We supply test equipment to makers of golf clubs and balls, and to the laboratories that approve them.
They need a golf swing testing robot that repeats one swing, so that clubs and balls can be compared fairly.

1. Swing a club through arm turn, wrist release and roll of the face: at least 150° before impact and 150° after it.
2. Give 15 to 35 m/s at the club head, one shot every 20 s. Clubs weigh 285 to 350 g and are 0.9 to 1.15 m long; the rated payload is 0.6 kg.
3. Keep arm, wrist and roll in the same relation at every speed. The face must return to within 0.5° at impact.
4. Hold the customer's own rubber grips undamaged: 22.9 mm across for men and 21.6 mm for women, 51 mm from the end, with a butt of 24.6 mm. Clubs with the same grip size change by hand, without tools.
5. Set the swing plane anywhere from 50° to 65° and the height over at least 150 mm. One person does both without lifting gear. The ball lies on a floor mat.
6. Stand free, without floor bolts, on a floor up to 20 mm out of level. Apart from the swinging arm and club, it stays within 1.7 × 1.5 m; the mass stays under 650 kg.
7. Run from 200 V three-phase through a 32 A IEC 60309 connection (3P+E, 9 h).
8. Work in an indoor netted bay. Our control desk talks over RS-485 and brings a gate switch, a stop button and a reset button. Opening the gate or pressing stop must halt the machine, and only the reset may restart it.
9. We expect to order ten a year.

The maker should be a general machinery builder with its own machining, sheet metal, welding and assembly, and regular suppliers of castings, mouldings, printed parts, gears, coatings and electronics.

## Design

**One motor for three movements**

I start with the timing, because everything else hangs on it. Three servos could drive swing, wrist and roll, and the release could then be programmed. But a wrist drive of about 4 kg, 0.6 m from the hub, adds 1.4 kg m² to an arm that I estimate at 3.5 kg m² with its club and the geared motor's rotor. It also leaves the face angle to three control loops. I choose one motor and gear the other two movements to it. The price is a fixed release pattern.

A 39-tooth sun gear stands still on the hub's axis. A 65-tooth planet in the arm rolls round it, and a 1:1 toothed belt carries its turn to the wrist. The wrist therefore turns 0.6 times as far as the arm. With 175° of arm on each side of impact, it cocks 105° and comes into line, to within 2°, at impact. At the wrist, a 45-tooth gear fixed to the arm drives a 27-tooth gear and a 1:2 bevel pair, which roll the club 0.83 times as far as the wrist turns.

The club turns 1.6 times as fast as the arm, so the face moves at (0.60 + 1.6 × 0.834) = 1.93 m times the arm's rate. 35 m/s needs 18.1 rad/s, or 1,040°/s; I design for 1,200°/s. Reaching 18.1 rad/s in 175° takes 54 rad/s², and 54 × 3.5 gives about 190 N m.

**Power at the hub**

A 3.5 kW servomotor gives 16.7 N m. Through a 5:1 gearhead straight on the hub that is about 80 N m, too little, and the gearhead would fill the axis where the fixed sun must stand. I put the motor below and add a belt from 26 to 64 teeth. The hub then has 16.7 × 12.3 × 0.9 = 185 N m continuously and 450 N m at the drive's limit. The 190 N m lasts about a third of a second, so one shot in 20 s hardly warms the motor. Stopping the arm yields ½ × 3.5 × 18.1² = 570 J, or 29 W on average, for a 100 W braking resistor.

The belt pulls 190 / 0.0815 = 2.3 kN in a swing and 5.5 kN at the peak. With 3 kN of preload a side, the tight run then carries 3 + 5.5 / 2 = 5.8 kN; a 62 mm belt on carbon cord is allowed 6.9 kN. A tension roller of 32 mm on its back would be smaller than belt makers like and would wear it, and only this belt lets motor and brake stop the arm. So it runs without a roller: the gearhead slides 2 mm each way on the face plate. A cam key, which comes with the robot, goes through the plate from the front and pushes the gearhead away from the hub until the belt is tight. The key is a 20 mm steel bar with its end turned to 15 mm, 2.5 mm off centre; as a tool it isn't in the model. Four M10 screws in slots then hold it. Tightened to 25 kN, each holds 3 kN by friction; with the belt set to 3 kN a side, pull and torque put at most 1.9 kN on one.

The pulley turns on two angular-contact bearings on a fixed 50 mm shaft of 42CrMo4. With about 2 kN from the arm and the belt's peak, the shaft sees some 490 N m at the face plate, about 40 MPa. Its bore carries the wrist sensor's lead.

**An arm that holds its bearings**

A tube would be stiff, but the wrist belt and its pulleys need an open space with bearings on both sides. I use two 10 mm plates of 7075 aluminium, 27 mm apart. The thickness comes from the bearing seats: 9 mm of seat and 1 mm of lip. Both plates are laser-cut; seats and dowel holes are then machined in one clamping.

At 1,200°/s a 350 g driver pulls 0.35 × (33.5² × 0.85 + 20.9² × 0.6) = 425 N. Spindle and chuck bring that to 830 N. It acts 103 mm from the rear wrist bearing, and the bearings are 41 mm apart, so it puts 2.1 kN on the front one. With the 0.6 kg payload I estimate 2.6 to 2.9 kN, depending on how far out its mass lies. The rest of the holder adds some 0.3 kN; the static rating is 5.85 kN.

The planet and the roll gears are acetal, because nylon would swell by more than the backlash I allow. The roll gears have 0.12 mm between them and the bevels 0.08 mm, which makes 0.3° at the face.

**Gripping rubber without tools**

A clamp with screws would need a spanner for every club. I draw four split aluminium cones into a taper with two toggle levers. At 15° a side the taper lets go by itself. The cones press 0.4 mm into the rubber and open to 25.4 mm, so the 24.6 mm butt slides out. They can close another 1.3 mm on diameter, which is the step to a woman's grip; for that the draw nuts are turned in.

**Height, plane and a stiff head**

The head hangs on two trunnions in a yoke, and the yoke stands on a casing that slides in the column. The casing runs on acetal strips with 0.3 mm of play a side. Fully raised, 240 mm of it is still guided; the hub is about 0.9 m higher, so the play alone would let it move over 2 mm. A heavier column wouldn't cure that. Four knobs lock the slide, and two clamped struts tie the head to the front legs.

A Tr32×6 screw lifts the casing by 200 mm at 6 mm/s. Its lead angle is 3.8°, against a friction angle of about 6° on greased bronze, so it would hold even without the motor's brake. A load cell under the casing stops the lift above 3.6 kN, in case someone leaves a clamp tight. The plane is set by handwheel: 14 turns of a Tr24×5 screw cover 45° to 70°.

**Standing free**

A 32 mm plate under all four feet would weigh about 290 kg. Four flat-bar legs weigh under 50 kg and leave room for the levelling feet. The arm hangs out beyond the front feet, and on a flat plane its pull tries to lift the rear ones. I estimate that with a long driver at full speed this is slightly more than the machine's own weight resists. A 20 kg steel slug in each rear drum adds 2 × 20 × 9.81 × 0.93 = 365 N m. For a margin the controller holds every club to 35 m/s, by the length that the desk sends with it; without a length it doesn't swing. That slows a 1.15 m driver to about 15 rad/s and halves its pull, but a 0.9 m club still turns the arm at 18.1 rad/s and leaves up to (18.1 / 20.9)² = 75%, so among clubs the short one sets the margin.

**Making ten a year**

Ten a year doesn't justify casting patterns, so base, column, yoke and head are welded from laser-cut plate, bent channels and sawn bar. Welding moves things, so the shape allows for it. The head's pivot seats are reamed in line afterwards, the rails behind the face plate are faced after welding, and shims take up the slide and trunnion widths. Shafts are turned and small blocks milled. Motors, gearhead, belts, bevels, bearings and rod ends are bought. The wrist shaft and its holder plate are reamed together, so they can only be replaced as a pair.

**Wiring and stopping**

The cabinet hangs in front of the column. The head's cables run along the column's left side and rise behind it, with one loop for the lift and another for the tilt. Gate and stop buttons act on two channels. The lift is cut and the drive brakes at once; at 450 N m the arm stops in about 0.14 s. After 0.3 s the drive's torque and the contactor go, and the holding brake falls. The leads of the four switches fit each other's sockets, so each switch is tried before first use.

**Assembly and service**

Base and feet come first, then jack and lift motor, column, casing, head, tilt screw and struts. The main belt follows, then the finished arm, then the sun and planet gears, meshed with arm and club in line, and last the cabinet and the chuck's cones. With the casing raised, a hatch in the column opens to the lift screw for grease.

**Check against the brief**

1. Arc: met, 175° each way.
2. Speed and payload: 35 m/s needs 1,040 of 1,200°/s and 190 of 450 N m, or about 54 × (3.5 + 0.3 × 1.93²) = 250 N m with the 0.6 kg payload; to be tested. The shot rate is met by calculation.
3. Timing: set by gears, but their backlash and the belt's stretch come on top; to be tested. Face within 0.5°: missed on paper, to be tested. Roll backlash takes 0.3°, and 0.26° at the wrist gears adds 0.2° of roll and can shift the face by 4 mm, so the play must be taken up the same way at every impact. Together that is the whole 0.5°, so a spring between holder and spindle must take up the 0.3°; its torque has to be worked out.
4. Grips: both sizes fit, and levers change the club. Hold and marks on the rubber: to be tested.
5. Plane 45° to 70° and height 200 mm: met, by one person. Ball on the mat: missed in part. A 1.15 m club meets it from about 53° to 61°, a 0.9 m club only from about 62° up. Flatter planes need a raised tee, and a long club on a steeper plane would meet the floor, which the controller refuses. To serve every club from 50° to 65°, the lift must reach about 270 mm lower and 90 mm higher. Lowered, the casing already ends 235 mm above the floor, so the yoke must run between two tall guides instead, with other struts and the cabinet moved out of its way. Or may the mat be raised, and long clubs stop at 61°?
6. Footprint 1.46 × 1.28 m: met. Levelling 25 mm: met. Mass: about 560 kg when I add up the pieces with ballast; to be weighed. Standing free at 35 m/s: the 0.6 kg payload can pull harder than any club, so its tipping moment has to be worked out before release; then to be tested with it and with the shortest and the longest club.
7. Supply: met, with a 3P+E, 9 h inlet for 32 A on the base; drive, lift and control are rated at 17 + 1.2 + 4 = 22 A together.
8. Stopping and reset: provided in the circuit; stopping time to be tested. RS-485: wired through the desk's socket, to be tested with the desk. Belts and gears are open, so the robot may run only in the closed bay.
9. Ten a year: met with the processes above.

**Spring and reach still undrawn**

Neither of these two changes is in the model that follows. The spring and the tipping moment with the 0.6 kg payload hold up its release, and so does the lift until the buyer answers.

design.py (build123d, millimetres) builds the pieces and their assembly, and ends with product, the parts list, where each made piece names the folder of its shop programs. Part 1 of 5:

FILE: design.py
"""Golf swing testing robot: one servomotor swings the arm; gears and a belt time the wrist and the club's roll."""

from functools import cache
from math import acos, asin, atan2, cos, degrees, hypot, pi, radians, sin, sqrt, tan

from build123d import *


# ---------------------------------------------------------------- feet and base
DRUM_D, DRUM_WALL, DRUM_BOTTOM, DRUM_TOP = 216, 20, 20, 205
DRUM_BORE = DRUM_D - 2 * DRUM_WALL
CAP_RIM, CAP_SPIGOT, DRUM_FLOOR_T = 7, 13, 20
PAD_D, PAD_T, SOLE_T, FOOT_SCREW = 204, 12, 6, 20
DRUM_FLOOR_Z, NOTCH_W, NOTCH_H, NOTCH_R = 56, 110, 34, 10  # a spanner reaches levelling screw and lock nut through a notch in each drum's back
FOOT_SCREW_L, FOOT_HEX, FOOT_HEX_H, FOOT_SPIGOT, PAD_WEB = 86, 27, 14, 16, 3.5  # the screw swivels in its pad, and levels by 25
BALLAST_D, BALLAST_H, BALLAST_BORE, BALLAST_SEAM = DRUM_BORE - 0.2, 108, 24, 4  # steel fills the rear drums, and keeps their feet down at impact
FRONT_FOOT, REAR_FOOT = (620, -420), (528, 510)
FRONT_SPLAY, REAR_SPLAY = -35, 30
LEG_T, LEG_H, BASE_BOTTOM = 32, 125, 65
BASE_TOP = BASE_BOTTOM + LEG_H
BASE_W, BASE_FRONT, BASE_REAR, BASE_T = 330, -250, 380, 15
NOSE, NOSE_WALL, NOSE_L = 120, 6, 30  # socket for a ball feeder, plugged while there is none
FILTER_AT, FILTER_SCREWS, FILTER_Z = 235, 50, 128  # along the right rear leg, from its drum
INLET_X, INLET_SCREWS, INLET_BOX, CLIP_Y = 90, 30, 50, (150, 40)

# ---------------------------------------------------------------- lift
CASING_W, CASING_D, CASING_T, CASING_R = 244, 350, 8, 10
CASING_BOTTOM, CASING_TOP, CASING_FLOOR_T = 335, 803, 15
STRIP_W, STRIP_T, STRIP_X, STRIP_Y, STRIP_SCREWS = 20, 6, 63, 125, (50, 235, 445)
SLIDE_PLAY, STAND_T, STAND_TOP, FLANGE_T = 0.3, 10, 675, 15
SHIM_T, STRIP_SINK = 1, 1  # shims of 0.5 to 1.5 set the play in the welded stand; the screw heads lie under the sliding face
SLIDE_GAP = SHIM_T + STRIP_T + SLIDE_PLAY
STAND_IN_W, STAND_IN_D = CASING_W + 2 * SLIDE_GAP, CASING_D + 2 * SLIDE_GAP
STAND_BOTTOM = BASE_TOP + FLANGE_T
STAND_H = STAND_TOP - FLANGE_T - STAND_BOTTOM
TOP_FLANGE_D, FOOT_FLANGE_D = 430, 460
STAND_BOLTS = [(x, y) for x in (-130, -45, 45, 130) for y in (-212, 212)]
LOCK_BAR_W, LOCK_BAR_T, KNOB_Z = 40, 25, (445, 650)
LOCK_PAD_D, LOCK_PAD_T = 16, 9.8  # a pad in the wall spreads each knob's thrust on the strip
LIFT_TRAVEL = 100  # each way
LIMIT_X, LIMIT_GAP, LIMIT_Z = -92, 2, (CASING_BOTTOM - LIFT_TRAVEL + 8, CASING_BOTTOM + LIFT_TRAVEL - 8)
TIE_Y, TIE_HEIGHT, YOKE_TIE_X = (-110, 130), 225, -55  # cable ties on the stand's left wall and behind the yoke
JACK_D, JACK_LEAD, JACK_NUT_D, JACK_NUT_FLANGE, JACK_NUT_L = 32, 6, 48, 14, 48  # Tr32x6
JACK_NUT_PCD, JACK_HOUSING_D, JACK_HOUSING_PCD, JACK_HOUSING_H, JACK_HOUSING_FLANGE = 68, 72, 94, 60, 12
NUT_FLOAT, NUT_DROP, CELL_H, CELL_LEAD_AT = 1.5, 1, 20, (-55, 55)  # the casing rests on a load cell on the nut, which floats sideways and can drop away
HATCH, HATCH_Z, HATCH_LAP, HATCH_T = 130, 335, 16, 2  # with the casing up, it opens to the nut's screws and to the thread, for grease
JACK_SEAT = BASE_TOP + JACK_HOUSING_FLANGE
SPROCKET_TEETH, CHAIN_PITCH, SPROCKET_L = 18, 12.7, 30  # ISO 606 08B-1
JACK_FLOAT = 0.2  # the sprocket is clamped to a shoulder, so far clear of the lower bearing
SPROCKET_Z = JACK_SEAT - JACK_HOUSING_H - JACK_FLOAT - SPROCKET_L
LIFT_MOTOR_Y, LIFT_MOTOR_BOLTS, CHAIN_TAKE_UP = 291.5, 46, 8  # 0.6 under 23 pitches; slots set the chain's slack

# ---------------------------------------------------------------- yoke and tilt
PLANE, PLANE_RANGE = 60, (45, 70)  # the swing plane's angle to the floor
PIVOT_Y, PIVOT_Z = -100, 1090
YOKE_W, YOKE_FRONT, YOKE_REAR, YOKE_T = 300, -272, 185, 20
YOKE_TOP = CASING_TOP + YOKE_T
CHEEK_GAP, CHEEK_T, CHEEK_R = 230, 12, 62
APRON_T, APRON_H, APRON_SILL = 10, 205, 32
TRUNNION_D, TRUNNION_PILOT, TRUNNION_FLANGE_D, TRUNNION_FLANGE_T, TRUNNION_PCD = 30, 40, 94, 8.5, 68
TRUNNION_SHIM, HEAD_PLAY = 2, 0.1  # shims of 0.5 to 3.5 take up the welded widths, and set the head's play between the trunnions' shoulders
BUSH_D, BUSH_FLANGE, PIVOT_BOSS_D, PIVOT_BOSS_SPIGOT, PIVOT_BOSS_L = 36, 3, 50, 44, 36
NUT_SHAFT_AT, NUT_SHAFT_D, CROSS_SHAFT_D, CROSS_SHAFT_FLATS, CROSS_FLAT_L = (140, 930), 50, 40, 32, 32
NUT_SHAFT_PLAY = 1.6  # between its washers, over the welded and painted cheeks
NUT_SHAFT_L = CHEEK_GAP + 2 * CHEEK_T + NUT_SHAFT_PLAY
TILT_SCREW_D, TILT_PITCH, TILT_SCREW_L, TILT_JOURNAL = 24, 5, 370, 14  # Tr24x5
WHEEL_D, WHEEL_H, WHEEL_L, WHEEL_BORE, WHEEL_KEY_L = 200, 45, 24, 18, 18  # DIN 950

# ---------------------------------------------------------------- head (x across, y up the swing plane, z along the arm's axis from the face plate)
HEAD_W, HEAD_TOP, HEAD_BOTTOM, HEAD_T, HEAD_R, HEAD_LIP, HEAD_BACK = 220, 94, -300, 6, 30, 2, -428
HEAD_MID, HEAD_H = (HEAD_TOP + HEAD_BOTTOM) / 2, HEAD_TOP - HEAD_BOTTOM
HEAD_PIVOT, HEAD_CROSS, EAR_R = (-30, -400), (-170, -480), 32  # y, z
COLLAR_W, COLLAR_BOTTOM, COLLAR_TOP, COLLAR_T, COLLAR_FRONT, COLLAR_BACK = 280, -333, -65, 15, -78, -153
WEB_T, WEB_R, WEB_INSET, WEB_TOP = 5, 8, 5, -90
FACE_T, RAIL_W, RAIL_H, RAIL_SCREWS, RAIL_DOWEL = 20, 15, 20, (50, -10, -92, -220), -50
FACE_GAP, COLLAR_GAP = 1.2, 0.8  # room for the scatter of the bent and welded shell; face plate and collar bear on its bottom wall
RAIL_X = HEAD_W / 2 - HEAD_T - RAIL_W / 2
LUG_Y, COVER_T, COVER_GLANDS = (-262, 52), 2, [(-62, 10), (-28, 10), (-45, 46)]
STUD_AT, STUD_L = (-258, -60), 28  # y, z of the struts' upper ends
HANDLE_AT, HANDLE_SPAN, HANDLE_H, HANDLE_D = (34, -200), 56, 26, 8
HANDLE_PLATE_T, HANDLE_PLATE_SCREW = 4, 11
GAUGE_AT, GAUGE_SCREWS = (-162, -56), 30
MOTOR_Y, GEARHEAD_BOLTS, GEARHEAD_PILOT, MOTOR_BOLTS = -202.2, 58.3, 130, 70.7  # where the main belt is tight; bolt circles of 165 and 200
GEARHEAD_BACK, MOTOR_BACK, GEARHEAD_RATIO = -170, -400, 5
BOSS_D, BOSS_PCD, BOSS_FLANGE_T, BOSS_BACK, HUB_SHAFT_D = 80, 104, 18, -110, 50
GROOVE_DEPTH, GROOVE_ROOT, GROOVE_FLARE, GROOVE_TIP = 3.6, 2.65, 8, 0.9  # the H8M groove of ISO 13050: depth, root radius, flank angle, tip radius
BELT_PITCH, BELT_BACK, MAIN_BELT_W, BELT_Z = 8, 2.2, 62, 41
DRIVE_TEETH, MAIN_TEETH, WRIST_TEETH = 26, 64, 36
MAIN_FRONT, MAIN_BACK, GUIDE_D, GUIDE_BORE, GUIDE_T, GUIDE_PCD = 73, 9, 178, 130, 3, 142
DRIVE_BACK, DRIVE_FRONT, DRIVE_BORE, DRIVE_KEY_L = 8, 75, 40, 56
BELT_TAKE_UP, CAM_BORE, CAM_AT = 3, 20, (25, -124.2)  # the gearhead slides in slots; a cam key through this bore pushes on its flange and tightens the belt
SENSOR_POST_AT, SENSOR_POST_H, FACE_GLAND_AT, EARTH_AT = (-10, -114), 81, (-43, -99), (-80, -87)

# ---------------------------------------------------------------- arm (x along it)
ARM_ANGLE = 118
ARM_BACK, ARM_PLATE_T, ARM_GAP = 89, 10, 27
ARM_FRONT = ARM_BACK + 2 * ARM_PLATE_T + ARM_GAP
ARM_ROOT_R, ARM_WAIST, ARM_TIP_R = 63, (250, 51), 46
WINDOW_FIRST, WINDOW_PITCH, WINDOW_L, WINDOW_W, WINDOW_R = 219, 97, 70, 62, 11
BAR_X, BAR_SCREW, PILLAR_AT = [WINDOW_FIRST + WINDOW_PITCH * (k - 0.5) for k in range(4)], 33, (553, 32)
BAR_W, BAR_L = 25, 75  # the wrist belt's teeth pass 4 clear of the bars' ends
HUB_D, HUB_PCD, HUB_BOLTS = 110, 96, 10
HUB_SEAT, HUB_LIP, HUB_PILOT = 80, 73, 4  # bearings 7010; the hub ring's spigot centres the arm in their seat
MODULE, SUN_TEETH, PLANET_TEETH, FIXED_TEETH, ROLL_TEETH = 2, 39, 65, 45, 27
PLANET_X, STUB_X = MODULE * (SUN_TEETH + PLANET_TEETH) / 2, -MODULE * (FIXED_TEETH + ROLL_TEETH) / 2
WRIST_BELT_L, WRIST_BELT_W, WRIST_BELT_SLACK = 1280, 20, 1  # the shortest belt, 0.8 under, still goes on loose
ARM_L = PLANET_X + (WRIST_BELT_L - WRIST_BELT_SLACK - WRIST_TEETH * BELT_PITCH) / 2
FLANGE_D, FLANGE_DISC_T, FLANGE_PCD = 96, 2, 72  # of the wrist pulleys
GEAR_Z, GEAR_W, SUN_BORE, SUN_NUT_T, SHAFT_D = ARM_FRONT + 7, 20, 32, 12, 25
DOG_R, DOG_T = 48, 10
IDLER_X, IDLER_BLOCK_T, IDLER_BLOCK_TIP, IDLER_SCREWS = 210, 12, 70, ((196, 42), (224, 42))
IDLER_TEETH, IDLER_PUSH, IDLER_SLOT = 20, 12, 16  # it pushes the belt out by 4 to 20, which takes up 0.1 to 2.4
IDLER_LUG_W, IDLER_LUG_T, IDLER_JACK_L = 22, 10, 35  # two screws in a lug bear on the plates' edges and draw the idler out
LEAD_POST_AT, LEAD_POST_H, WRIST_SENSOR_R = (178, 22), 58, 32

# ---------------------------------------------------------------- holder and chuck (x, or the spindle's z, along the club)
WRIST_COCK = 93
HOLDER_Z, HOLDER_T = ARM_FRONT + 15, 10
SPINDLE_Z = HOLDER_Z + 44
ROLL_BACKLASH, BEVEL_BACKLASH = 0.06, 0.04  # each gear's share: together 0.3 deg at the club's face
FIXED_GEAR_W, FIXED_GEAR_PCD, WRIST_FLANGE_D, WRIST_FLANGE_PCD, WRIST_PILOT = 13, 70, 54, 42, 20
REAR_BLOCK, FRONT_BLOCK, REAR_SEAT, FRONT_SEAT = (-54, -40), (8, 30), (27.98, 24), (51.98, 47)  # bearings 6902 and 6808: seat N7, lip
REAR_BLOCK_SCREWS, FRONT_BLOCK_SCREWS = [(-47, y) for y in (-11, 11)], [(15, y) for y in (-15, 15)]
BEVEL_MODULE, PINION_TEETH, CROWN_TEETH, PINION_MOUNT, CROWN_MOUNT, CROWN_L = 1.5, 18, 36, 33, 31, 19
LEVER_COLLAR, LEVER_COLLAR_D, MOUTH, CONES, DRAW_RING_T = (44, 66), 57, 82, (61, 91), 8
CHUCK_BORE, CHUCK_ANGLE, TAPER_START, NOSE_D = 30, 15, 60, 47  # the taper's half angle lets go by itself
CONE_COUNT, CONE_SLIT, CONE_SQUEEZE, CONE_SPARE = 4, 4, 0.4, 0.65  # the cones press 0.4 into the rubber, and can close 0.65 more on a woman's grip
LEVER_PIVOT, LEVER_PIN, COLLAR_FLAT = (36.5, 54), (38, 46.5), 24  # from the spindle's axis, along it
LEVER_T, LEVER_L, LEVER_ANGLE, LEVER_THROW, EYE_T, LUG_T = 4, 88, 27, 140, 5, 7
BUTT, GRIP_L, GRIP_BUTT_D, GRIP_END_D, HOSEL = -30, 215, 24.6, 17, 760  # a standard grip: 22.9 across at 51 from its end

# ---------------------------------------------------------------- struts
ROD_D, ROD_L, ROD_END_L, ROD_START, BALL_W = 18, 650, 64, 38, 21  # rod ends to ISO 12240-4, 16 bore
CLAMP_AT, SADDLE_T, SADDLE_W, SADDLE_VEE, SADDLE_BOLT = (282, 565), 20, 32, 8, 17
BRACKET_AT, BRACKET_W, BRACKET_T, BRACKET_EYE, BRACKET_LUG_T = 303, 40, 16, (56, 176), 14

# ---------------------------------------------------------------- cabinet
CAB_W, CAB_H, CAB_D, CAB_Z, CAB_T, PANEL_T, CAB_GAP = 300, 400, 372, 450, 2, 5, 60
CAB_BACK = -(STAND_IN_D / 2 + STAND_T + CAB_GAP)
CAB_BOLTS = [(x, y) for x in (-105, 105) for y in (-180, 180)]
DOOR_W, DOOR_H, DOOR_GAP, LATCH_AT, HINGE_Y, HINGE_OUT = 271, 374, 2, [(-106, -98), (-106, 98)], (-122, 122), 4.5
DRIVE_AT, FAN_AT, RESISTOR_AT, BOARD_AT, DIN_Y, DIN_X = (-88, 78), (-88, -60), (-88, -135), (55, -8), (110, -115), 57
BOARD_W, BOARD_H, BOARD_HOLE, BOARD_LIFT = 140, 90, 4.5, 8
BOARD_PLUGS = {"supply": (53, 38), "stop": (37, 38), "drive": (16, 38), "host": (-4, 38), "height": (-21, 38), "tilt": (-38, 38), "fan": (-53, 38),
               "home": (-52, -38), "wrist": (-38, -38), "lower": (-24, -38), "upper": (-10, -38), "load": (6, -38), "brake": (34, -38), "lift": (49, -38)}
CAB_GLANDS, STOP_AT, HOST_AT, SWITCH_AT = [(x, 150) for x in (-122, -88, -54, -20, 50, 110)], (160, 56), (105, 56), (60, 215)
PANEL_LUG_Y = 178  # the back is equipped and hung while it is open; the case slides over it, on to four lugs

PITCH = {3: 0.5, 4: 0.7, 5: 0.8, 6: 1, 8: 1.25, 10: 1.5, 12: 1.75, 16: 2, 20: 2.5, 24: 3}
CLEARANCE = {3: 3.4, 4: 4.5, 5: 5.5, 6: 6.6, 8: 9, 10: 11, 12: 13.5, 16: 17.5}
KEYS = {10: (3, 3, 1.8), 18: (6, 6, 3.5), 20: (6, 6, 3.5), 25: (8, 7, 4), 32: (10, 8, 5), 40: (12, 8, 5), 50: (14, 9, 5.5)}  # DIN 6885: width, height, depth in the shaft
SEAT_FIT, JOURNAL_FIT = -0.02, 0.01  # bearings: N7 in the housing, k5 on the shaft
EDGE_BREAK = 0.3  # on cut edges that a hand meets; it is drawn only where the fitter dresses it by hand, and no program cuts it
UP = (Align.CENTER, Align.CENTER, Align.MIN)
BUILDERS = {}  # each piece's builder, which keeps its turned profile, holes and keyways for the programs


# ================================================================ features
def finished(p):
    part = p.part
    BUILDERS[id(part)] = p
    return part


def aim(point, way=(0, 0, 1), x=None):
    """A place whose z points along way."""
    return Location(Plane(origin=point, z_dir=way, x_dir=x))


def on(z, points=((0, 0),)):
    return [Pos(x, y, z) for x, y in points]


def under(z, points=((0, 0),)):
    return [Pos(x, y, z) * Rot(180, 0, 0) for x, y in points]


def circle_of(count, pcd, start=0, about=(0, 0)):
    turns = [radians(start + 360 * k / count) for k in range(count)]
    return [(about[0] + pcd / 2 * cos(a), about[1] + pcd / 2 * sin(a)) for a in turns]


def square_of(half, about=(0, 0), half_y=None):
    return [(about[0] + i * half, about[1] + j * (half_y or half)) for i in (-1, 1) for j in (-1, 1)]


def chamfered(points):
    """Corners (diameter, z, chamfer) of a turned section as (radius, z) points."""
    corners, out = [(c[0] / 2, c[1], c[2] if len(c) > 2 else 0) for c in points], []
    for k, (r, z, c) in enumerate(corners):
        for r2, z2, _ in (corners[k - 1], corners[(k + 1) % len(corners)]) if c else ():
            far = hypot(r2 - r, z2 - z)
            out.append((r + (r2 - r) * c / far, z + (z2 - z) * c / far))
        out += [] if c else [(r, z)]
    return out


def spun(section):
    return Solid.revolve(Face(Wire.make_polygon([(r, 0, z) for r, z in section])), 360, Axis.Z)


def turned(p, points, mode=Mode.ADD):
    """Revolves a section, given by its corners (diameter, z, chamfer), about z."""
    section = chamfered(points)
    vars(p).setdefault("section", section)
    add(spun(section), mode=mode)


def holes(p, kind, d, places, depth, blind=False, pitch=None, recess=None):
    """Holes from each place inward: "drill", "ream", "tap", or for a screw of size d "clear", "sunk" or "counterbore"."""
    pitch = pitch or PITCH.get(d)
    drill = CLEARANCE[d] if kind in ("clear", "sunk", "counterbore") else round(d - pitch + 0.001, 1) if kind == "tap" else d
    r, deep = (d if kind == "tap" else drill) / 2, depth + (2.5 * pitch if blind and kind == "tap" else 0)
    mouth = {"sunk": 2.24 * d + 2 * (recess or 0), "counterbore": round(1.5 * d + 2)}.get(kind)
    wall = [(r, 0)]
    if kind == "sunk":
        wall = [(mouth / 2, 0), (r, r - mouth / 2)]
    if kind == "counterbore":
        wall = [(mouth / 2, 0), (mouth / 2, -recess), (r, -recess)]
    floor = [(drill / 2, -depth), (drill / 2, -deep)] if deep > depth else []
    tool = spun([(0, 0), *wall, (r, -depth), *floor, (0, -deep - blind * 0.3 * drill)])
    vars(p).setdefault("blank", p.part)
    vars(p).setdefault("holes", []).extend(dict(kind=kind, d=d, drill=drill, at=at, depth=depth, deep=deep, blind=blind, pitch=pitch, mouth=mouth, recess=recess) for at in places)
    add([at * tool for at in places], mode=Mode.SUBTRACT)


def dress(p, edges):
    """Edges that are broken by hand, on pieces too large or heavy for the tumbler."""
    vars(p).setdefault("blank", p.part)
    add(p.part.chamfer(EDGE_BREAK, None, edges), mode=Mode.REPLACE)


def rims(p):
    """A plate's outline on both faces."""
    faces = p.faces().sort_by(Axis.Z)
    return [edge for face in (faces[0], faces[-1]) for edge in face.outer_wire().edges()]


def openings(p, side):
    """A plate's slots and windows, on its top (1) or its underside (-1)."""
    face = p.faces().sort_by(Axis.Z)[0 if side < 0 else -1]
    return [edge for wire in face.inner_wires() if len(wire.edges()) > 1 for edge in wire.edges()]


def keyseat(p, d, z, length):
    """A DIN 6885 seat on the +x side of a shaft, its middle at z."""
    w, _, deep = KEYS[d]
    vars(p).setdefault("keyseats", []).append((d, z, length, w, deep))
    with BuildSketch(Plane.YZ.offset(d / 2 - deep)) as seat:
        with Locations((0, z)):
            SlotOverall(length, w, rotation=90)
    extrude(seat.sketch, deep + 0.1, mode=Mode.SUBTRACT)


def keyway(p, d, z0, z1):
    """A DIN 6885 keyway on the +x side of a bore."""
    w, h, deep = KEYS[d]
    p.keyway = (w, d / 2 + h - deep + 0.3, z0, z1)
    with Locations((0, 0, z0)):
        Box(p.keyway[1], w, z1 - z0, align=(Align.MIN, Align.CENTER, Align.MIN), mode=Mode.SUBTRACT)


def flank(module, teeth, backlash, tip):
    """Radius and half angle along one side of an involute tooth of 20 degrees, from root to tip."""
    pitch, a = module * teeth / 2, radians(20)
    base, root = pitch * cos(a), pitch - 1.25 * module
    half = (pi * module / 2 - backlash) / (2 * pitch) + tan(a) - a
    start = max(base, root)
    radii = [start + (tip - start) * k / 4 for k in range(5)]
    return [(root, half)] * (root < base) + [(r, half - tan(acos(base / r)) + acos(base / r)) for r in radii]


def cut_teeth(p, module, teeth, z0, z1, backlash=0.15):
    """Cuts the gaps round a turned blank; a tooth stands on +x."""
    tip = module * (teeth + 2) / 2
    p.teeth = dict(module=module, teeth=teeth, backlash=backlash, z0=z0, z1=z1)
    side, step = flank(module, teeth, backlash, tip + 0.1), 2 * pi / teeth
    sides = [[Vector(r * cos(a), r * sin(a), z0) for r, a in turn] for turn in (side, [(r, step - a) for r, a in side])]
    beyond = Vector(cos(step / 2), sin(step / 2)) * (tip + 2) + Vector(0, 0, z0)
    edges = [Edge.make_line(sides[0][0], sides[1][0]), *(Edge.make_line(s[-1], beyond) for s in sides)]
    for s in sides:
        edges += [Edge.make_three_point_arc(s[-5], s[-3], s[-1])] + [Edge.make_line(*s[:2])] * (len(s) > 5)
    gap = Solid.extrude(Face(Wire(edges)), (0, 0, z1 - z0))
    add([Rot(0, 0, 360 * k / teeth) * gap for k in range(teeth)], mode=Mode.SUBTRACT)


def pulley_d(teeth):
    return teeth * BELT_PITCH / pi - 1.4


def groove_side(teeth):
    """One side of the groove on +x: the root's centre, the flank's two ends, and the centre of the tip's rounding."""
    r, flare = pulley_d(teeth) / 2, radians(GROOVE_FLARE)
    root, along, across = Vector(r - GROOVE_DEPTH + GROOVE_ROOT, 0), Vector(cos(flare), sin(flare)), Vector(-sin(flare), cos(flare))
    start = root + across * (GROOVE_ROOT + GROOVE_TIP)
    tip = start + along * (sqrt(start.dot(along) ** 2 + (r + 0.02 - GROOVE_TIP) ** 2 - start.length**2) - start.dot(along))
    return root, root + across * GROOVE_ROOT, tip - across * GROOVE_TIP, tip


def cut_grooves(teeth, z0, z1):
    """The grooves of an HTD 8M pulley, along z: a round root, flaring flanks and rounded tips."""
    root, low, high, tip = groove_side(teeth)
    crest = tip + tip.normalized() * GROOVE_TIP
    side = [Edge.make_line(low, high), Edge.make_three_point_arc(high, tip + ((high + crest) / 2 - tip).normalized() * GROOVE_TIP, crest), Edge.make_line(crest, (root.X + 5, 0))]
    bottom = Edge.make_three_point_arc(low, root - Vector(GROOVE_ROOT, 0), (low.X, -low.Y))
    gap = Pos(0, 0, z0) * Solid.extrude(Face(Wire([bottom, *side, *(edge.mirror(Plane.XZ) for edge in side)])), (0, 0, z1 - z0))
    add([Rot(0, 0, 360 * (k + 0.5) / teeth) * gap for k in range(teeth)], mode=Mode.SUBTRACT)


def wrapped(wheels):
    """Where a cord touches wheels (x, y, r) that it passes counter-clockwise; with r negative it runs on the wheel's other side. Arrival and departure for each."""
    runs = []
    for (x, y, r), (x2, y2, r2) in zip(wheels, wheels[1:] + wheels[:1]):
        out = atan2(y2 - y, x2 - x) - acos((r - r2) / hypot(x2 - x, y2 - y))
        runs.append(((x + r * cos(out), y + r * sin(out)), (x2 + r2 * cos(out), y2 + r2 * sin(out))))
    return [(runs[k - 1][1], runs[k][0]) for k in range(len(wheels))]


def hull(wheels):
    """The face within such a cord; a radius of 0 is a corner."""
    touches, edges = wrapped(wheels), []
    for k, ((x, y, r), (a, b)) in enumerate(zip(wheels, touches)):
        if r:
            start, end = (atan2(q[1] - y, q[0] - x) for q in ((a, b) if r > 0 else (b, a)))
            mid = start + (end - start) % (2 * pi) / 2
            edges.append(Edge.make_three_point_arc(a, (x + abs(r) * cos(mid), y + abs(r) * sin(mid)), b))
        edges.append(Edge.make_line(b, touches[(k + 1) % len(wheels)][0]))
    face = Face(Wire(edges))
    return face if face.normal_at().Z > 0 else -face


def channel(width, height, t, r, y0, y1):
    """A bent channel along y: the web lies on z = 0, and the flanges stand up."""
    with BuildSketch(Plane.XZ.offset(-y0)) as section:
        with Locations((0, height)):
            RectangleRounded(width, 2 * height, r + t)
            RectangleRounded(width - 2 * t, 2 * (height - t), r, mode=Mode.SUBTRACT)
            Rectangle(width, height, align=(Align.CENTER, Align.MIN), mode=Mode.SUBTRACT)
    extrude(section.sketch, y1 - y0, dir=(0, 1, 0))


def block(x0, x1, y0, y1, z0, z1, mode=Mode.ADD):
    with Locations((x0, y0, z0)):
        Box(x1 - x0, y1 - y0, z1 - z0, align=Align.MIN, mode=mode)


def disc(d, z0, z1, at=((0, 0),), mode=Mode.ADD):
    with Locations(*on(z0, at)):
        Cylinder(d / 2, z1 - z0, align=UP, mode=mode)


def hexagon(across, z0, z1, mode=Mode.ADD):
    with BuildSketch(Plane.XY.offset(z0)) as outline:
        RegularPolygon(across / 2, 6, major_radius=False)
    extrude(outline.sketch, z1 - z0, mode=mode)


def slab(w, h, r, z0, z1, at=(0, 0), mode=Mode.ADD):
    with BuildSketch(Plane.XY.offset(z0)) as outline:
        with Locations(at):
            RectangleRounded(w, h, r)
    extrude(outline.sketch, z1 - z0, mode=mode)


# ================================================================ feet and base
def make_drum_tube():
    with BuildPart() as p:
        turned(p, [(DRUM_BORE, 0), (DRUM_D, 0), (DRUM_D, DRUM_TOP - CAP_RIM - DRUM_BOTTOM), (DRUM_BORE, DRUM_TOP - CAP_RIM - DRUM_BOTTOM)])
        with BuildSketch(Plane.XZ) as notch:
            RectangleRounded(NOTCH_W, 2 * NOTCH_H, NOTCH_R)
        extrude(notch.sketch, DRUM_D, dir=(0, 1, 0), mode=Mode.SUBTRACT)
        skin = p.faces().sort_by(SortBy.AREA)[-1]
        dress(p, [edge for edge in skin.edges() if edge.center().Z < NOTCH_H + 1])
    return finished(p)


def make_drum_cap():
    with BuildPart() as p:
        turned(p, [(0, -CAP_SPIGOT), (DRUM_BORE - 0.8, -CAP_SPIGOT, 1), (DRUM_BORE - 0.8, 0), (DRUM_D, 0), (DRUM_D, 2), (DRUM_D - 4, 5), (DRUM_D - 12, CAP_RIM), (0, CAP_RIM)])
    return finished(p)


def make_drum_floor():
    with BuildPart() as p:
        disc(DRUM_BORE - 0.2, 0, DRUM_FLOOR_T)
        holes(p, "tap", FOOT_SCREW, on(DRUM_FLOOR_T), DRUM_FLOOR_T)
        holes(p, "drill", 6, on(DRUM_FLOOR_T, [(55, 0)]), DRUM_FLOOR_T)  # vent
    return finished(p)


def make_drum_ballast():
    """It stands on the drum's floor, over the levelling screw, and is welded to the tube in the bevel of its top edge."""
    with BuildPart() as p:
        turned(p, [(BALLAST_BORE, 0), (BALLAST_D, 0, 1), (BALLAST_D, BALLAST_H, BALLAST_SEAM), (BALLAST_BORE, BALLAST_H)])
    return finished(p)


def make_foot_pad():
    with BuildPart() as p:
        turned(p, [(22, 0), (PAD_D, 0), (PAD_D, PAD_T), (FOOT_SPIGOT, PAD_T), (FOOT_SPIGOT, PAD_T - PAD_WEB), (22, PAD_T - PAD_WEB)])  # a recess for the washer that keeps it on its screw
    return finished(p)


FOOT_END, FOOT_THREAD = -PAD_WEB - 0.2, (FOOT_HEX_H + 5, FOOT_SCREW_L)


def make_levelling_screw():
    """About the shoulder that stands on the pad."""
    with BuildPart() as p:
        turned(p, [(0, FOOT_END), (FOOT_SPIGOT - 0.3, FOOT_END, 0.5), (FOOT_SPIGOT - 0.3, 0), (31, 0, 1.5), (31, FOOT_HEX_H, 1.5), (16.4, FOOT_HEX_H), (16.4, FOOT_THREAD[0]), (FOOT_SCREW, FOOT_THREAD[0]),
                   (FOOT_SCREW, FOOT_SCREW_L, 1.5), (0, FOOT_SCREW_L)])
        with BuildSketch():
            Circle(17)
            RegularPolygon(FOOT_HEX / 2, 6, major_radius=False, mode=Mode.SUBTRACT)
        extrude(amount=FOOT_HEX_H, mode=Mode.SUBTRACT)
        holes(p, "tap", 5, under(FOOT_END), 12, blind=True)
    return finished(p)


def make_foot_sole():
    with BuildPart() as p:
        disc(PAD_D, 0, SOLE_T)
    return finished(p)


def leg_length(foot, splay):
    """From the drum's axis to the base's side, along the leg's middle."""
    return (foot[0] - BASE_W / 2) / cos(radians(splay))


def leg(foot, splay):
    """A flat bar from the drum's wall toward -x, mitred at the base."""
    end, mitre = -leg_length(foot, splay), LEG_T / 2 * tan(radians(splay))
    with BuildSketch(Plane.XY.offset(-LEG_H / 2)) as plan:
        Polygon((-DRUM_D / 2, -LEG_T / 2), (-DRUM_D / 2, LEG_T / 2), (end + mitre, LEG_T / 2), (end - mitre, -LEG_T / 2), align=None)
    extrude(plan.sketch, LEG_H)


def make_front_leg():
    with BuildPart() as p:
        leg(FRONT_FOOT, FRONT_SPLAY)
    return finished(p)


def make_rear_leg():
    with BuildPart() as p:
        leg(REAR_FOOT, REAR_SPLAY)
    return finished(p)


FILTER_HOLES = [aim((-FILTER_AT + x, -LEG_T / 2, FILTER_Z - BASE_BOTTOM - LEG_H / 2), (0, -1, 0)) for x in (-FILTER_SCREWS, FILTER_SCREWS)]


def make_filter_leg():
    with BuildPart() as p:
        leg(REAR_FOOT, REAR_SPLAY)
        holes(p, "tap", 5, FILTER_HOLES, 12, blind=True)
    return finished(p)


def make_base_deck():
    with BuildPart() as p:
        block(-BASE_W / 2, BASE_W / 2, BASE_FRONT, BASE_REAR, 0, BASE_T)
        disc(JACK_HOUSING_D + 0.6, 0, BASE_T, mode=Mode.SUBTRACT)
        with BuildSketch():
            for width, places in ((40.6, [(0, LIFT_MOTOR_Y)]), (11, square_of(LIFT_MOTOR_BOLTS, (0, LIFT_MOTOR_Y)))):
                with Locations(*places):
                    SlotCenterToCenter(CHAIN_TAKE_UP, width, rotation=90)
        extrude(amount=BASE_T, mode=Mode.SUBTRACT)
        holes(p, "tap", 10, on(BASE_T, STAND_BOLTS), BASE_T)
        holes(p, "tap", 8, on(BASE_T, circle_of(4, JACK_HOUSING_PCD, 45)), BASE_T)
        dress(p, p.faces().sort_by(Axis.Z)[-1].outer_wire().edges())
    return finished(p)


def make_motor_nut_bar():  # it lies under the deck, so that the lift motor is eased and set from above
    with BuildPart() as p:
        block(-10, 10, -LIFT_MOTOR_BOLTS - 12, LIFT_MOTOR_BOLTS + 12, -10, 0)
        holes(p, "tap", 8, on(0, circle_of(2, 2 * LIFT_MOTOR_BOLTS, 90)), 10)
    return finished(p)


def make_base_side():
    with BuildPart() as p:
        Box(BASE_REAR - BASE_FRONT, LEG_H - BASE_T, BASE_T, align=UP)
        holes(p, "tap", 5, on(BASE_T, [(y - (BASE_FRONT + BASE_REAR) / 2, 0) for y in CLIP_Y]), BASE_T)
    return finished(p)


def make_base_front():
    with BuildPart() as p:
        Box(BASE_W - 2 * BASE_T, LEG_H - BASE_T, BASE_T, align=UP)
    return finished(p)


def make_base_rear():
    with BuildPart() as p:
        Box(BASE_W - 2 * BASE_T, LEG_H - BASE_T, BASE_T, align=UP)
        holes(p, "tap", 5, on(BASE_T, square_of(INLET_SCREWS, (-INLET_X, 0))), BASE_T)
    return finished(p)


def make_base_nose():
    with BuildPart() as p:
        slab(NOSE, NOSE, 2 * NOSE_WALL, 0, NOSE_L)
        slab(NOSE - 2 * NOSE_WALL, NOSE - 2 * NOSE_WALL, NOSE_WALL, 0, NOSE_L, mode=Mode.SUBTRACT)
    return finished(p)


# ================================================================ stand and lift
def stand_flange(depth):
    slab(BASE_W, depth, 6, 0, FLANGE_T)
    block(-STAND_IN_W / 2 - 0.5, STAND_IN_W / 2 + 0.5, -STAND_IN_D / 2 - 0.5, STAND_IN_D / 2 + 0.5, 0, FLANGE_T, Mode.SUBTRACT)


def make_top_flange():
    with BuildPart() as p:
        stand_flange(TOP_FLANGE_D)
        dress(p, rims(p) + openings(p, 1))
    return finished(p)


def make_foot_flange():
    with BuildPart() as p:
        stand_flange(FOOT_FLANGE_D)
        holes(p, "clear", 10, on(FLANGE_T, STAND_BOLTS), FLANGE_T)
        dress(p, rims(p))
    return finished(p)


def stand_wall(width):
    block(-width / 2, width / 2, 0, STAND_H, 0, STAND_T)


def stand_corners(p):
    """A side wall's two outer upright edges."""
    return p.faces().sort_by(Axis.Z)[-1].outer_wire().edges().filter_by(Axis.Y)


def make_stand_front():
    with BuildPart() as p:
        stand_wall(STAND_IN_W)
    return finished(p)


def make_stand_rear():
    with BuildPart() as p:
        stand_wall(STAND_IN_W)
        holes(p, "tap", 12, on(STAND_T, [(-LIMIT_X, z - STAND_BOTTOM) for z in LIMIT_Z]), STAND_T, pitch=1)
    return finished(p)


HATCH_SCREWS = square_of((HATCH + HATCH_LAP) / 2)


def make_stand_left():
    hatch = HATCH_Z - STAND_BOTTOM
    with BuildPart() as p:
        stand_wall(STAND_IN_D + 2 * STAND_T)
        slab(HATCH, HATCH, 15, 0, STAND_T, (0, hatch), Mode.SUBTRACT)
        holes(p, "tap", 5, on(STAND_T, [(-y, TIE_HEIGHT - STAND_BOTTOM) for y in TIE_Y] + [(x, y + hatch) for x, y in HATCH_SCREWS]), STAND_T)
        dress(p, stand_corners(p))
    return finished(p)


def make_hatch_cover():
    with BuildPart() as p:
        slab(HATCH + 2 * HATCH_LAP, HATCH + 2 * HATCH_LAP, HATCH_LAP / 2, 0, HATCH_T)
        disc(CLEARANCE[5], 0, HATCH_T, HATCH_SCREWS, Mode.SUBTRACT)
    return finished(p)


def make_stand_right():
    with BuildPart() as p:
        stand_wall(STAND_IN_D + 2 * STAND_T)
        holes(p, "drill", LOCK_PAD_D, on(STAND_T, [(y, z - STAND_BOTTOM) for y in (-STRIP_Y, STRIP_Y) for z in KNOB_Z]), STAND_T)
        dress(p, stand_corners(p))
    return finished(p)


def make_lock_bar():
    with BuildPart() as p:
        block(-LOCK_BAR_W / 2, LOCK_BAR_W / 2, 0, STAND_H, 0, LOCK_BAR_T)
        holes(p, "tap", 10, on(LOCK_BAR_T, [(0, z - STAND_BOTTOM) for z in KNOB_Z]), LOCK_BAR_T)
    return finished(p)


def make_lock_pad():
    with BuildPart() as p:
        turned(p, [(0, 0), (LOCK_PAD_D - 0.2, 0, 0.8), (LOCK_PAD_D - 0.2, LOCK_PAD_T, 0.5), (0, LOCK_PAD_T)])
    return finished(p)


def make_cabinet_spacer():
    with BuildPart() as p:
        turned(p, [(0, 0), (25, 0), (25, CAB_GAP, 0.5), (0, CAB_GAP)])
        holes(p, "tap", 8, on(CAB_GAP), 18, blind=True)
    return finished(p)


def make_casing_half():
    with BuildPart() as p:
        channel(CASING_D, CASING_W / 2, CASING_T, CASING_R, 0, CASING_TOP - CASING_BOTTOM)
        holes(p, "tap", 5, under(0, [(x, y) for x in (-STRIP_Y, STRIP_Y) for y in STRIP_SCREWS]), CASING_T)
        holes(p, "tap", 5, [aim((s * CASING_D / 2, y, CASING_W / 2 - STRIP_X), (s, 0, 0)) for s in (-1, 1) for y in STRIP_SCREWS], CASING_T)
    return finished(p)


def make_casing_floor():
    with BuildPart() as p:
        slab(CASING_W - 2 * CASING_T - 0.2, CASING_D - 2 * CASING_T - 0.2, CASING_R, 0, CASING_FLOOR_T)
        disc(JACK_NUT_D + 2 * NUT_FLOAT + 1, 0, CASING_FLOOR_T, mode=Mode.SUBTRACT)
        disc(18, 0, CASING_FLOOR_T, [CELL_LEAD_AT], Mode.SUBTRACT)
        holes(p, "tap", 8, on(CASING_FLOOR_T, circle_of(4, JACK_NUT_PCD)), CASING_FLOOR_T)
    return finished(p)


STRIP_L, STRIP_HOLES = CASING_TOP - CASING_BOTTOM - 8, [(0, y) for y in STRIP_SCREWS]


def make_slide_strip():
    with BuildPart() as p:
        block(-STRIP_W / 2, STRIP_W / 2, 0, STRIP_L, 0, STRIP_T)
        holes(p, "sunk", 5, on(STRIP_T, STRIP_HOLES), STRIP_T, recess=STRIP_SINK)
    return finished(p)


def make_strip_shim():
    with BuildPart() as p:
        block(-STRIP_W / 2, STRIP_W / 2, 0, STRIP_L, 0, SHIM_T)
        disc(CLEARANCE[5], 0, SHIM_T, STRIP_HOLES, Mode.SUBTRACT)
    return finished(p)


def make_jack_housing():
    low, flange, seat = -JACK_HOUSING_H, -JACK_HOUSING_FLANGE, 52 + SEAT_FIT  # bearings 6205
    with BuildPart() as p:
        turned(p, [(seat, low, 0.5), (JACK_HOUSING_D, low, 1), (JACK_HOUSING_D, flange), (112, flange, 0.5), (112, 0, 0.5), (seat, 0, 0.5), (seat, -15), (46, -15), (46, low + 15), (seat, low + 15)])
        holes(p, "clear", 8, on(0, circle_of(4, JACK_HOUSING_PCD, 45)), JACK_HOUSING_FLANGE)
    return finished(p)


JACK_COLLAR = CASING_BOTTOM - JACK_NUT_FLANGE - LIFT_TRAVEL - JACK_SEAT  # the nut lands here
JACK_TOP = CASING_BOTTOM + JACK_NUT_L + LIFT_TRAVEL - JACK_SEAT  # and meets the stop washer here
JACK_END = SPROCKET_Z - JACK_SEAT + 0.5


def make_jack_screw():
    step, journal = -JACK_HOUSING_H - JACK_FLOAT, 25 + JOURNAL_FIT
    with BuildPart() as p:
        turned(p, [(0, JACK_END), (20, JACK_END, 0.5), (20, step), (journal, step, 0.5), (journal, 0), (33, 0), (33, 2), (40, 2, 0.5), (40, JACK_COLLAR, 0.5), (24.5, JACK_COLLAR),
                   (24.5, JACK_COLLAR + 12), (JACK_D, JACK_COLLAR + 12), (JACK_D, JACK_TOP, 3), (0, JACK_TOP)])
        holes(p, "tap", 8, under(JACK_END), 18, blind=True)
        holes(p, "tap", 10, on(JACK_TOP), 22, blind=True)
        keyseat(p, 20, JACK_END + 14, 22)
    return finished(p)


def make_jack_nut():
    with BuildPart() as p:
        turned(p, [(JACK_D, -JACK_NUT_FLANGE, 0.5), (88, -JACK_NUT_FLANGE, 0.5), (88, 0, 0.5), (JACK_NUT_D, 0), (JACK_NUT_D, JACK_NUT_L, 1), (JACK_D, JACK_NUT_L, 0.5)])
        holes(p, "drill", 10 + 2 * NUT_FLOAT, under(-JACK_NUT_FLANGE, circle_of(4, JACK_NUT_PCD)), JACK_NUT_FLANGE)
    return finished(p)


def end_washer(p, d, t, screw):
    turned(p, [(0, 0), (d, 0, 0.3), (d, t, 0.8), (0, t)])
    holes(p, "sunk", screw, on(t), t)


def make_small_end_washer():
    with BuildPart() as p:
        end_washer(p, 29, 7, 8)
    return finished(p)


def make_large_end_washer():
    with BuildPart() as p:
        end_washer(p, 46, 8, 10)
    return finished(p)


def make_nut_shaft_washer():
    with BuildPart() as p:
        end_washer(p, NUT_SHAFT_D + 8, 8, 10)
    return finished(p)


def make_tail_washer():
    with BuildPart() as p:
        turned(p, [(5.5, 0), (20, 0, 0.3), (20, 3, 0.3), (5.5, 3)])
    return finished(p)


# ================================================================ yoke and tilt
def make_yoke_deck():
    with BuildPart() as p:
        slab(YOKE_W, YOKE_REAR - YOKE_FRONT, 14, 0, YOKE_T, (0, (YOKE_FRONT + YOKE_REAR) / 2))
        slab(CHEEK_GAP - 26, CASING_D - 50, 20, 0, YOKE_T, mode=Mode.SUBTRACT)
        holes(p, "tap", 5, [aim((YOKE_TIE_X, YOKE_REAR, YOKE_T / 2), (0, 1, 0))], 10, blind=True)
        dress(p, rims(p) + openings(p, 1))
    return finished(p)


APRON_FOOT = YOKE_FRONT + 12  # where its rear face meets the deck


def make_cheek():
    """Drawn in the robot's y and z."""
    slope = (APRON_FOOT + APRON_H * cos(radians(PLANE)), YOKE_TOP + APRON_H * sin(radians(PLANE)))
    with BuildPart() as p:
        with BuildSketch():
            add(hull([(APRON_FOOT, YOKE_TOP, 0), (YOKE_REAR - 10, YOKE_TOP, 0), (*NUT_SHAFT_AT, 40), (PIVOT_Y, PIVOT_Z, CHEEK_R), (*slope, 0)]))
        extrude(amount=CHEEK_T)
        holes(p, "ream", TRUNNION_PILOT, on(CHEEK_T, [(PIVOT_Y, PIVOT_Z)]), CHEEK_T)
        holes(p, "ream", NUT_SHAFT_D, on(CHEEK_T, [NUT_SHAFT_AT]), CHEEK_T)
        holes(p, "tap", 12, on(CHEEK_T, circle_of(4, TRUNNION_PCD, 45, (PIVOT_Y, PIVOT_Z))), CHEEK_T)
        dress(p, rims(p))
    return finished(p)


def make_apron():
    with BuildPart() as p:
        slab(YOKE_W, APRON_H, 14, 0, APRON_T, (0, APRON_H / 2))
        slab(CHEEK_GAP + 2, APRON_H, 5, 0, APRON_T, (0, APRON_SILL + APRON_H / 2), Mode.SUBTRACT)
    return finished(p)


TRUNNION_X = CHEEK_GAP / 2 + CHEEK_T + TRUNNION_SHIM


def make_trunnion():
    pilot, shoulder = TRUNNION_PILOT - 0.03, (HEAD_W + HEAD_PLAY) / 2 + BUSH_FLANGE - TRUNNION_X
    tip = shoulder - BUSH_FLANGE - PIVOT_BOSS_L
    with BuildPart() as p:
        turned(p, [(0, tip), (TRUNNION_D - 0.1, tip, 1), (TRUNNION_D - 0.1, shoulder), (pilot, shoulder, 0.5), (pilot, 0), (TRUNNION_FLANGE_D, 0, 0.5), (TRUNNION_FLANGE_D, TRUNNION_FLANGE_T, 1), (0, TRUNNION_FLANGE_T)])
        holes(p, "clear", 12, on(TRUNNION_FLANGE_T, circle_of(4, TRUNNION_PCD, 45)), TRUNNION_FLANGE_T)
    return finished(p)


def make_trunnion_shim():
    with BuildPart() as p:
        disc(TRUNNION_FLANGE_D, 0, TRUNNION_SHIM)
        disc(TRUNNION_PILOT + 0.6, 0, TRUNNION_SHIM, mode=Mode.SUBTRACT)
        disc(CLEARANCE[12], 0, TRUNNION_SHIM, circle_of(4, TRUNNION_PCD, 45), Mode.SUBTRACT)
    return finished(p)


def make_pivot_boss():  # reamed in line with its mate after welding
    with BuildPart() as p:
        turned(p, [(BUSH_D + 1, -PIVOT_BOSS_L), (PIVOT_BOSS_D, -PIVOT_BOSS_L, 1), (PIVOT_BOSS_D, -HEAD_T), (PIVOT_BOSS_SPIGOT, -HEAD_T), (PIVOT_BOSS_SPIGOT, 0, 0.5), (BUSH_D + 1, 0),
                   (BUSH_D - 2, -1.5), (BUSH_D - 2, 1.5 - PIVOT_BOSS_L)])
        holes(p, "ream", BUSH_D, on(0), PIVOT_BOSS_L)
    return finished(p)


def make_pivot_bush():
    with BuildPart() as p:
        turned(p, [(TRUNNION_D, -PIVOT_BOSS_L, 0.5), (BUSH_D + 0.05, -PIVOT_BOSS_L, 0.5), (BUSH_D + 0.05, 0), (48, 0), (48, BUSH_FLANGE, 0.3), (TRUNNION_D, BUSH_FLANGE, 0.5)])
    return finished(p)


def make_nut_shaft():
    half = NUT_SHAFT_L / 2
    with BuildPart() as p:
        turned(p, [(0, -half), (NUT_SHAFT_D - 0.1, -half, 1), (NUT_SHAFT_D - 0.1, half, 1), (0, half)])
        holes(p, "tap", 10, on(half) + under(-half), 22, blind=True)
        holes(p, "tap", TILT_SCREW_D, [aim((NUT_SHAFT_D / 2, 0, 0), (1, 0, 0))], NUT_SHAFT_D, pitch=TILT_PITCH)
    return finished(p)


def make_cross_shaft():
    half, flat = HEAD_W / 2 + 1, CROSS_SHAFT_FLATS / 2
    with BuildPart() as p:
        turned(p, [(0, -half), (CROSS_SHAFT_D - 0.1, -half, 1), (CROSS_SHAFT_D - 0.1, half, 1), (0, half)])
        block(flat, flat + 5, -20, 20, -CROSS_FLAT_L / 2, CROSS_FLAT_L / 2, Mode.SUBTRACT)
        block(-flat - 5, -flat, -20, 20, -CROSS_FLAT_L / 2, CROSS_FLAT_L / 2, Mode.SUBTRACT)
        holes(p, "ream", TILT_JOURNAL, [aim((flat, 0, 0), (1, 0, 0))], CROSS_SHAFT_FLATS)
    return finished(p)


THRUST_T = 3
TILT_SHOULDER = CROSS_SHAFT_FLATS / 2 + THRUST_T
TILT_NUT_Z = -TILT_SHOULDER - 0.2
TILT_TAIL = (TILT_NUT_Z - 19.5, TILT_NUT_Z - 4.5)  # M12


def tilt_reach(plane):
    """From the cross shaft to the nut shaft."""
    arm = (Vector(HEAD_CROSS) - Vector(HEAD_PIVOT)).rotate(Axis.Z, plane)
    return (Vector(PIVOT_Y, PIVOT_Z) + arm - Vector(NUT_SHAFT_AT)).length


TILT_STOP = round(tilt_reach(PLANE_RANGE[0]) + NUT_SHAFT_D / 2, 1)  # the stop sleeve meets the nut shaft at the flattest plane
TILT_THREAD, WHEEL_KEY_Z = (170, TILT_STOP), TILT_SCREW_L + WHEEL_L / 2

def make_tilt_screw():
    (tip, neck), end, journal, core = TILT_TAIL, TILT_SCREW_L + WHEEL_L - 0.5, TILT_JOURNAL - 0.06, TILT_SCREW_D - TILT_PITCH - 1
    with BuildPart() as p:
        turned(p, [(0, tip), (12, tip, 1), (12, neck), (9.4, neck), (9.4, neck + 3), (12, neck + 3), (12, TILT_NUT_Z), (journal, TILT_NUT_Z, 0.3), (journal, TILT_SHOULDER), (core, TILT_SHOULDER, 0.3), (core, TILT_THREAD[0]),
                   (TILT_SCREW_D, TILT_THREAD[0], 2.5), (TILT_SCREW_D, TILT_STOP, 1), (WHEEL_BORE, TILT_STOP), (WHEEL_BORE, end, 0.5), (0, end)])
        holes(p, "tap", 8, on(end), 17, blind=True)
        keyseat(p, WHEEL_BORE, WHEEL_KEY_Z, WHEEL_KEY_L)
    return finished(p)


def make_stop_sleeve():
    with BuildPart() as p:
        turned(p, [(WHEEL_BORE + 0.1, TILT_STOP, 0.5), (32, TILT_STOP, 0.5), (32, TILT_SCREW_L, 0.5), (WHEEL_BORE + 0.1, TILT_SCREW_L, 0.5)])
    return finished(p)


def make_thrust_washer():
    with BuildPart() as p:
        turned(p, [(TILT_JOURNAL + 0.2, 0), (26, 0, 0.3), (26, THRUST_T, 0.3), (TILT_JOURNAL + 0.2, THRUST_T)])
    return finished(p)


# ================================================================ head
def head_half(p, side):
    """One side wall with half of the top and the bottom. x runs up the head on the left (side -1) and down it on the right, y along the arm's axis."""
    def spot(y, z):
        return -side * (y - HEAD_MID), z

    channel(HEAD_H, HEAD_W / 2, HEAD_T, HEAD_R - HEAD_T, HEAD_BACK, HEAD_LIP)
    x, y = spot(*HEAD_CROSS)
    with BuildSketch() as ear:
        add(hull([(x + 75, HEAD_BACK, 0), (x - 75, HEAD_BACK, 0), (x, y, EAR_R)]))
    extrude(ear.sketch, HEAD_T)
    disc(PIVOT_BOSS_SPIGOT + 0.4, 0, HEAD_T, [spot(*HEAD_PIVOT)], Mode.SUBTRACT)
    holes(p, "ream", CROSS_SHAFT_D, under(0, [(x, y)]), HEAD_T)
    holes(p, "drill", 16.5, under(0, [spot(*STUD_AT)]), HEAD_T)
    holes(p, "tap", 5, under(0, [spot(HANDLE_AT[0], HANDLE_AT[1] + s * HANDLE_PLATE_SCREW) for s in (-1, 1)]), HEAD_T)
    holes(p, "sunk", 6, [aim((side * HEAD_H / 2, -FACE_T / 2, HEAD_W / 2 - EDGE_SCREW), (side, 0, 0))], HEAD_T)
    ends = [edge for edge in p.edges() if not HEAD_BACK + 0.1 < edge.center().Y < HEAD_LIP - 0.1]
    dress(p, [edge for edge in ends if not edge.is_closed and abs(edge.length - HEAD_T) > 0.01])


EDGE_SCREW = 50


def make_head_left():
    with BuildPart() as p:
        head_half(p, -1)
        holes(p, "tap", 4, under(0, circle_of(2, GAUGE_SCREWS, 0, (GAUGE_AT[0] - HEAD_MID, GAUGE_AT[1]))), HEAD_T)
        holes(p, "drill", 6, under(0, [(GAUGE_AT[0] - HEAD_MID, GAUGE_AT[1])]), HEAD_T)  # for the gauge's lead
    return finished(p)


def make_head_right():
    with BuildPart() as p:
        head_half(p, 1)
    return finished(p)


def make_collar_plate():
    with BuildPart() as p:
        with BuildSketch() as outline:
            half = COLLAR_W / 2
            Polygon((-half, COLLAR_BOTTOM), (half, COLLAR_BOTTOM), (half, COLLAR_TOP - 20), (HEAD_W / 2, COLLAR_TOP), (-HEAD_W / 2, COLLAR_TOP), (-half, COLLAR_TOP - 20), align=None)
            fillet(outline.vertices().group_by(Axis.Y)[0], 10)
            with Locations((0, HEAD_MID)):
                RectangleRounded(HEAD_W + 2 * COLLAR_GAP, HEAD_H, HEAD_R, mode=Mode.SUBTRACT)
        extrude(amount=COLLAR_T)
    return finished(p)


WEB_W, WEB_FOOT, WEB_SIDE = COLLAR_FRONT - COLLAR_BACK - 2 * COLLAR_T, COLLAR_W / 2 - WEB_INSET, WEB_TOP - COLLAR_BOTTOM - WEB_INSET


def make_collar_web():
    with BuildPart() as p:
        channel(2 * WEB_FOOT, WEB_SIDE, WEB_T, WEB_R, -WEB_W / 2, WEB_W / 2)
        split(bisect_by=Plane.YZ)
    return finished(p)


def make_face_rail():  # faced, drilled and reamed with its mate once the head is welded, square to the pivot
    with BuildPart() as p:
        block(-RAIL_W / 2, RAIL_W / 2, min(RAIL_SCREWS) - 12, max(RAIL_SCREWS) + 12, -RAIL_H, 0)
        holes(p, "tap", 6, on(0, [(0, y) for y in RAIL_SCREWS]), RAIL_H)
        holes(p, "ream", 6, on(0, [(0, RAIL_DOWEL)]), RAIL_H)
    return finished(p)


def make_cover_lug():
    with BuildPart() as p:
        block(-RAIL_W / 2, RAIL_W / 2, -8, 8, -RAIL_H, 0)
        holes(p, "tap", 5, on(0), RAIL_H)
    return finished(p)


COVER_SCREWS = [(s * RAIL_X, y) for s in (-1, 1) for y in LUG_Y]


def make_rear_cover():
    with BuildPart() as p:
        slab(HEAD_W - 2 * HEAD_T - 1, HEAD_H - 2 * HEAD_T - 1, HEAD_R - HEAD_T, 0, COVER_T, (0, HEAD_MID))
        disc(20.4, 0, COVER_T, COVER_GLANDS, Mode.SUBTRACT)
        disc(CLEARANCE[5], 0, COVER_T, COVER_SCREWS, Mode.SUBTRACT)
        with BuildSketch():
            with Locations((0, MOTOR_Y)), GridLocations(70, 14, 2, 10):
                SlotOverall(56, 6)
        extrude(amount=COVER_T, mode=Mode.SUBTRACT)
        dress(p, rims(p) + openings(p, -1))
    return finished(p)


FACE_SCREWS, FACE_DOWELS = [(s * RAIL_X, y) for s in (-1, 1) for y in RAIL_SCREWS], [(s * RAIL_X, RAIL_DOWEL) for s in (-1, 1)]
PILOT_DEPTH, FACE_BORE = 6, 56


def make_face_plate():
    with BuildPart() as p:
        slab(HEAD_W - 2 * HEAD_T - 2 * FACE_GAP, HEAD_H - 2 * HEAD_T - FACE_GAP, HEAD_R - HEAD_T, -FACE_T, 0, (0, HEAD_MID - FACE_GAP / 2))
        disc(FACE_BORE, -FACE_T, 0, [(0, MOTOR_Y)], Mode.SUBTRACT)
        holes(p, "ream", BOSS_D, under(-FACE_T), FACE_T)
        disc(GEARHEAD_PILOT + BELT_TAKE_UP + 2, -FACE_T, PILOT_DEPTH - FACE_T, [(0, MOTOR_Y)], Mode.SUBTRACT)
        holes(p, "tap", 10, under(-FACE_T, circle_of(6, BOSS_PCD)), FACE_T)
        for width, depth in ((CLEARANCE[10], FACE_T), (17, 10.5)):  # counterbored slots for the gearhead's screws
            with BuildSketch():
                with Locations(*square_of(GEARHEAD_BOLTS, (0, MOTOR_Y))):
                    SlotCenterToCenter(BELT_TAKE_UP, width, rotation=90)
            extrude(amount=-depth, mode=Mode.SUBTRACT)
        holes(p, "counterbore", 6, on(0, FACE_SCREWS), FACE_T, recess=6.5)
        holes(p, "ream", 6, under(-FACE_T, FACE_DOWELS), FACE_T)
        holes(p, "ream", CAM_BORE, on(0, [CAM_AT]), FACE_T)
        holes(p, "tap", 6, on(0, [EARTH_AT]), FACE_T)
        holes(p, "clear", 10, on(0, [SENSOR_POST_AT]), FACE_T)
        holes(p, "tap", 12, on(0, [FACE_GLAND_AT]), FACE_T, pitch=1.5)
        holes(p, "tap", 6, [aim((s * EDGE_SCREW, HEAD_BOTTOM + HEAD_T, -FACE_T / 2), (0, -1, 0)) for s in (-1, 1)], 13, blind=True)
    return finished(p)


def make_hub_boss():
    flange = -FACE_T - BOSS_FLANGE_T
    with BuildPart() as p:
        turned(p, [(HUB_SHAFT_D, BOSS_BACK, 0.5), (BOSS_D, BOSS_BACK, 1), (BOSS_D, flange), (128, flange, 1), (128, -FACE_T, 0.5), (BOSS_D - 0.03, -FACE_T), (BOSS_D - 0.03, 0, 1), (HUB_SHAFT_D, 0, 1)])
        holes(p, "clear", 10, under(flange, circle_of(6, BOSS_PCD, 30)), BOSS_FLANGE_T)
        keyway(p, HUB_SHAFT_D, BOSS_BACK, 0)
    return finished(p)


HUB_NUT_T, HUB_BEARING_W, LEAD_BORE, TAIL_BORE, TAIL_BORE_END = 14, 16, 14, 18, 40
HUB_TAIL, HUB_TIP, HUB_NUT_Z = BOSS_BACK - HUB_NUT_T - 2, GEAR_Z + GEAR_W + SUN_NUT_T, ARM_BACK - HUB_PILOT
HUB_THREAD = (HUB_NUT_Z + 1, HUB_NUT_Z + HUB_NUT_T + 2)
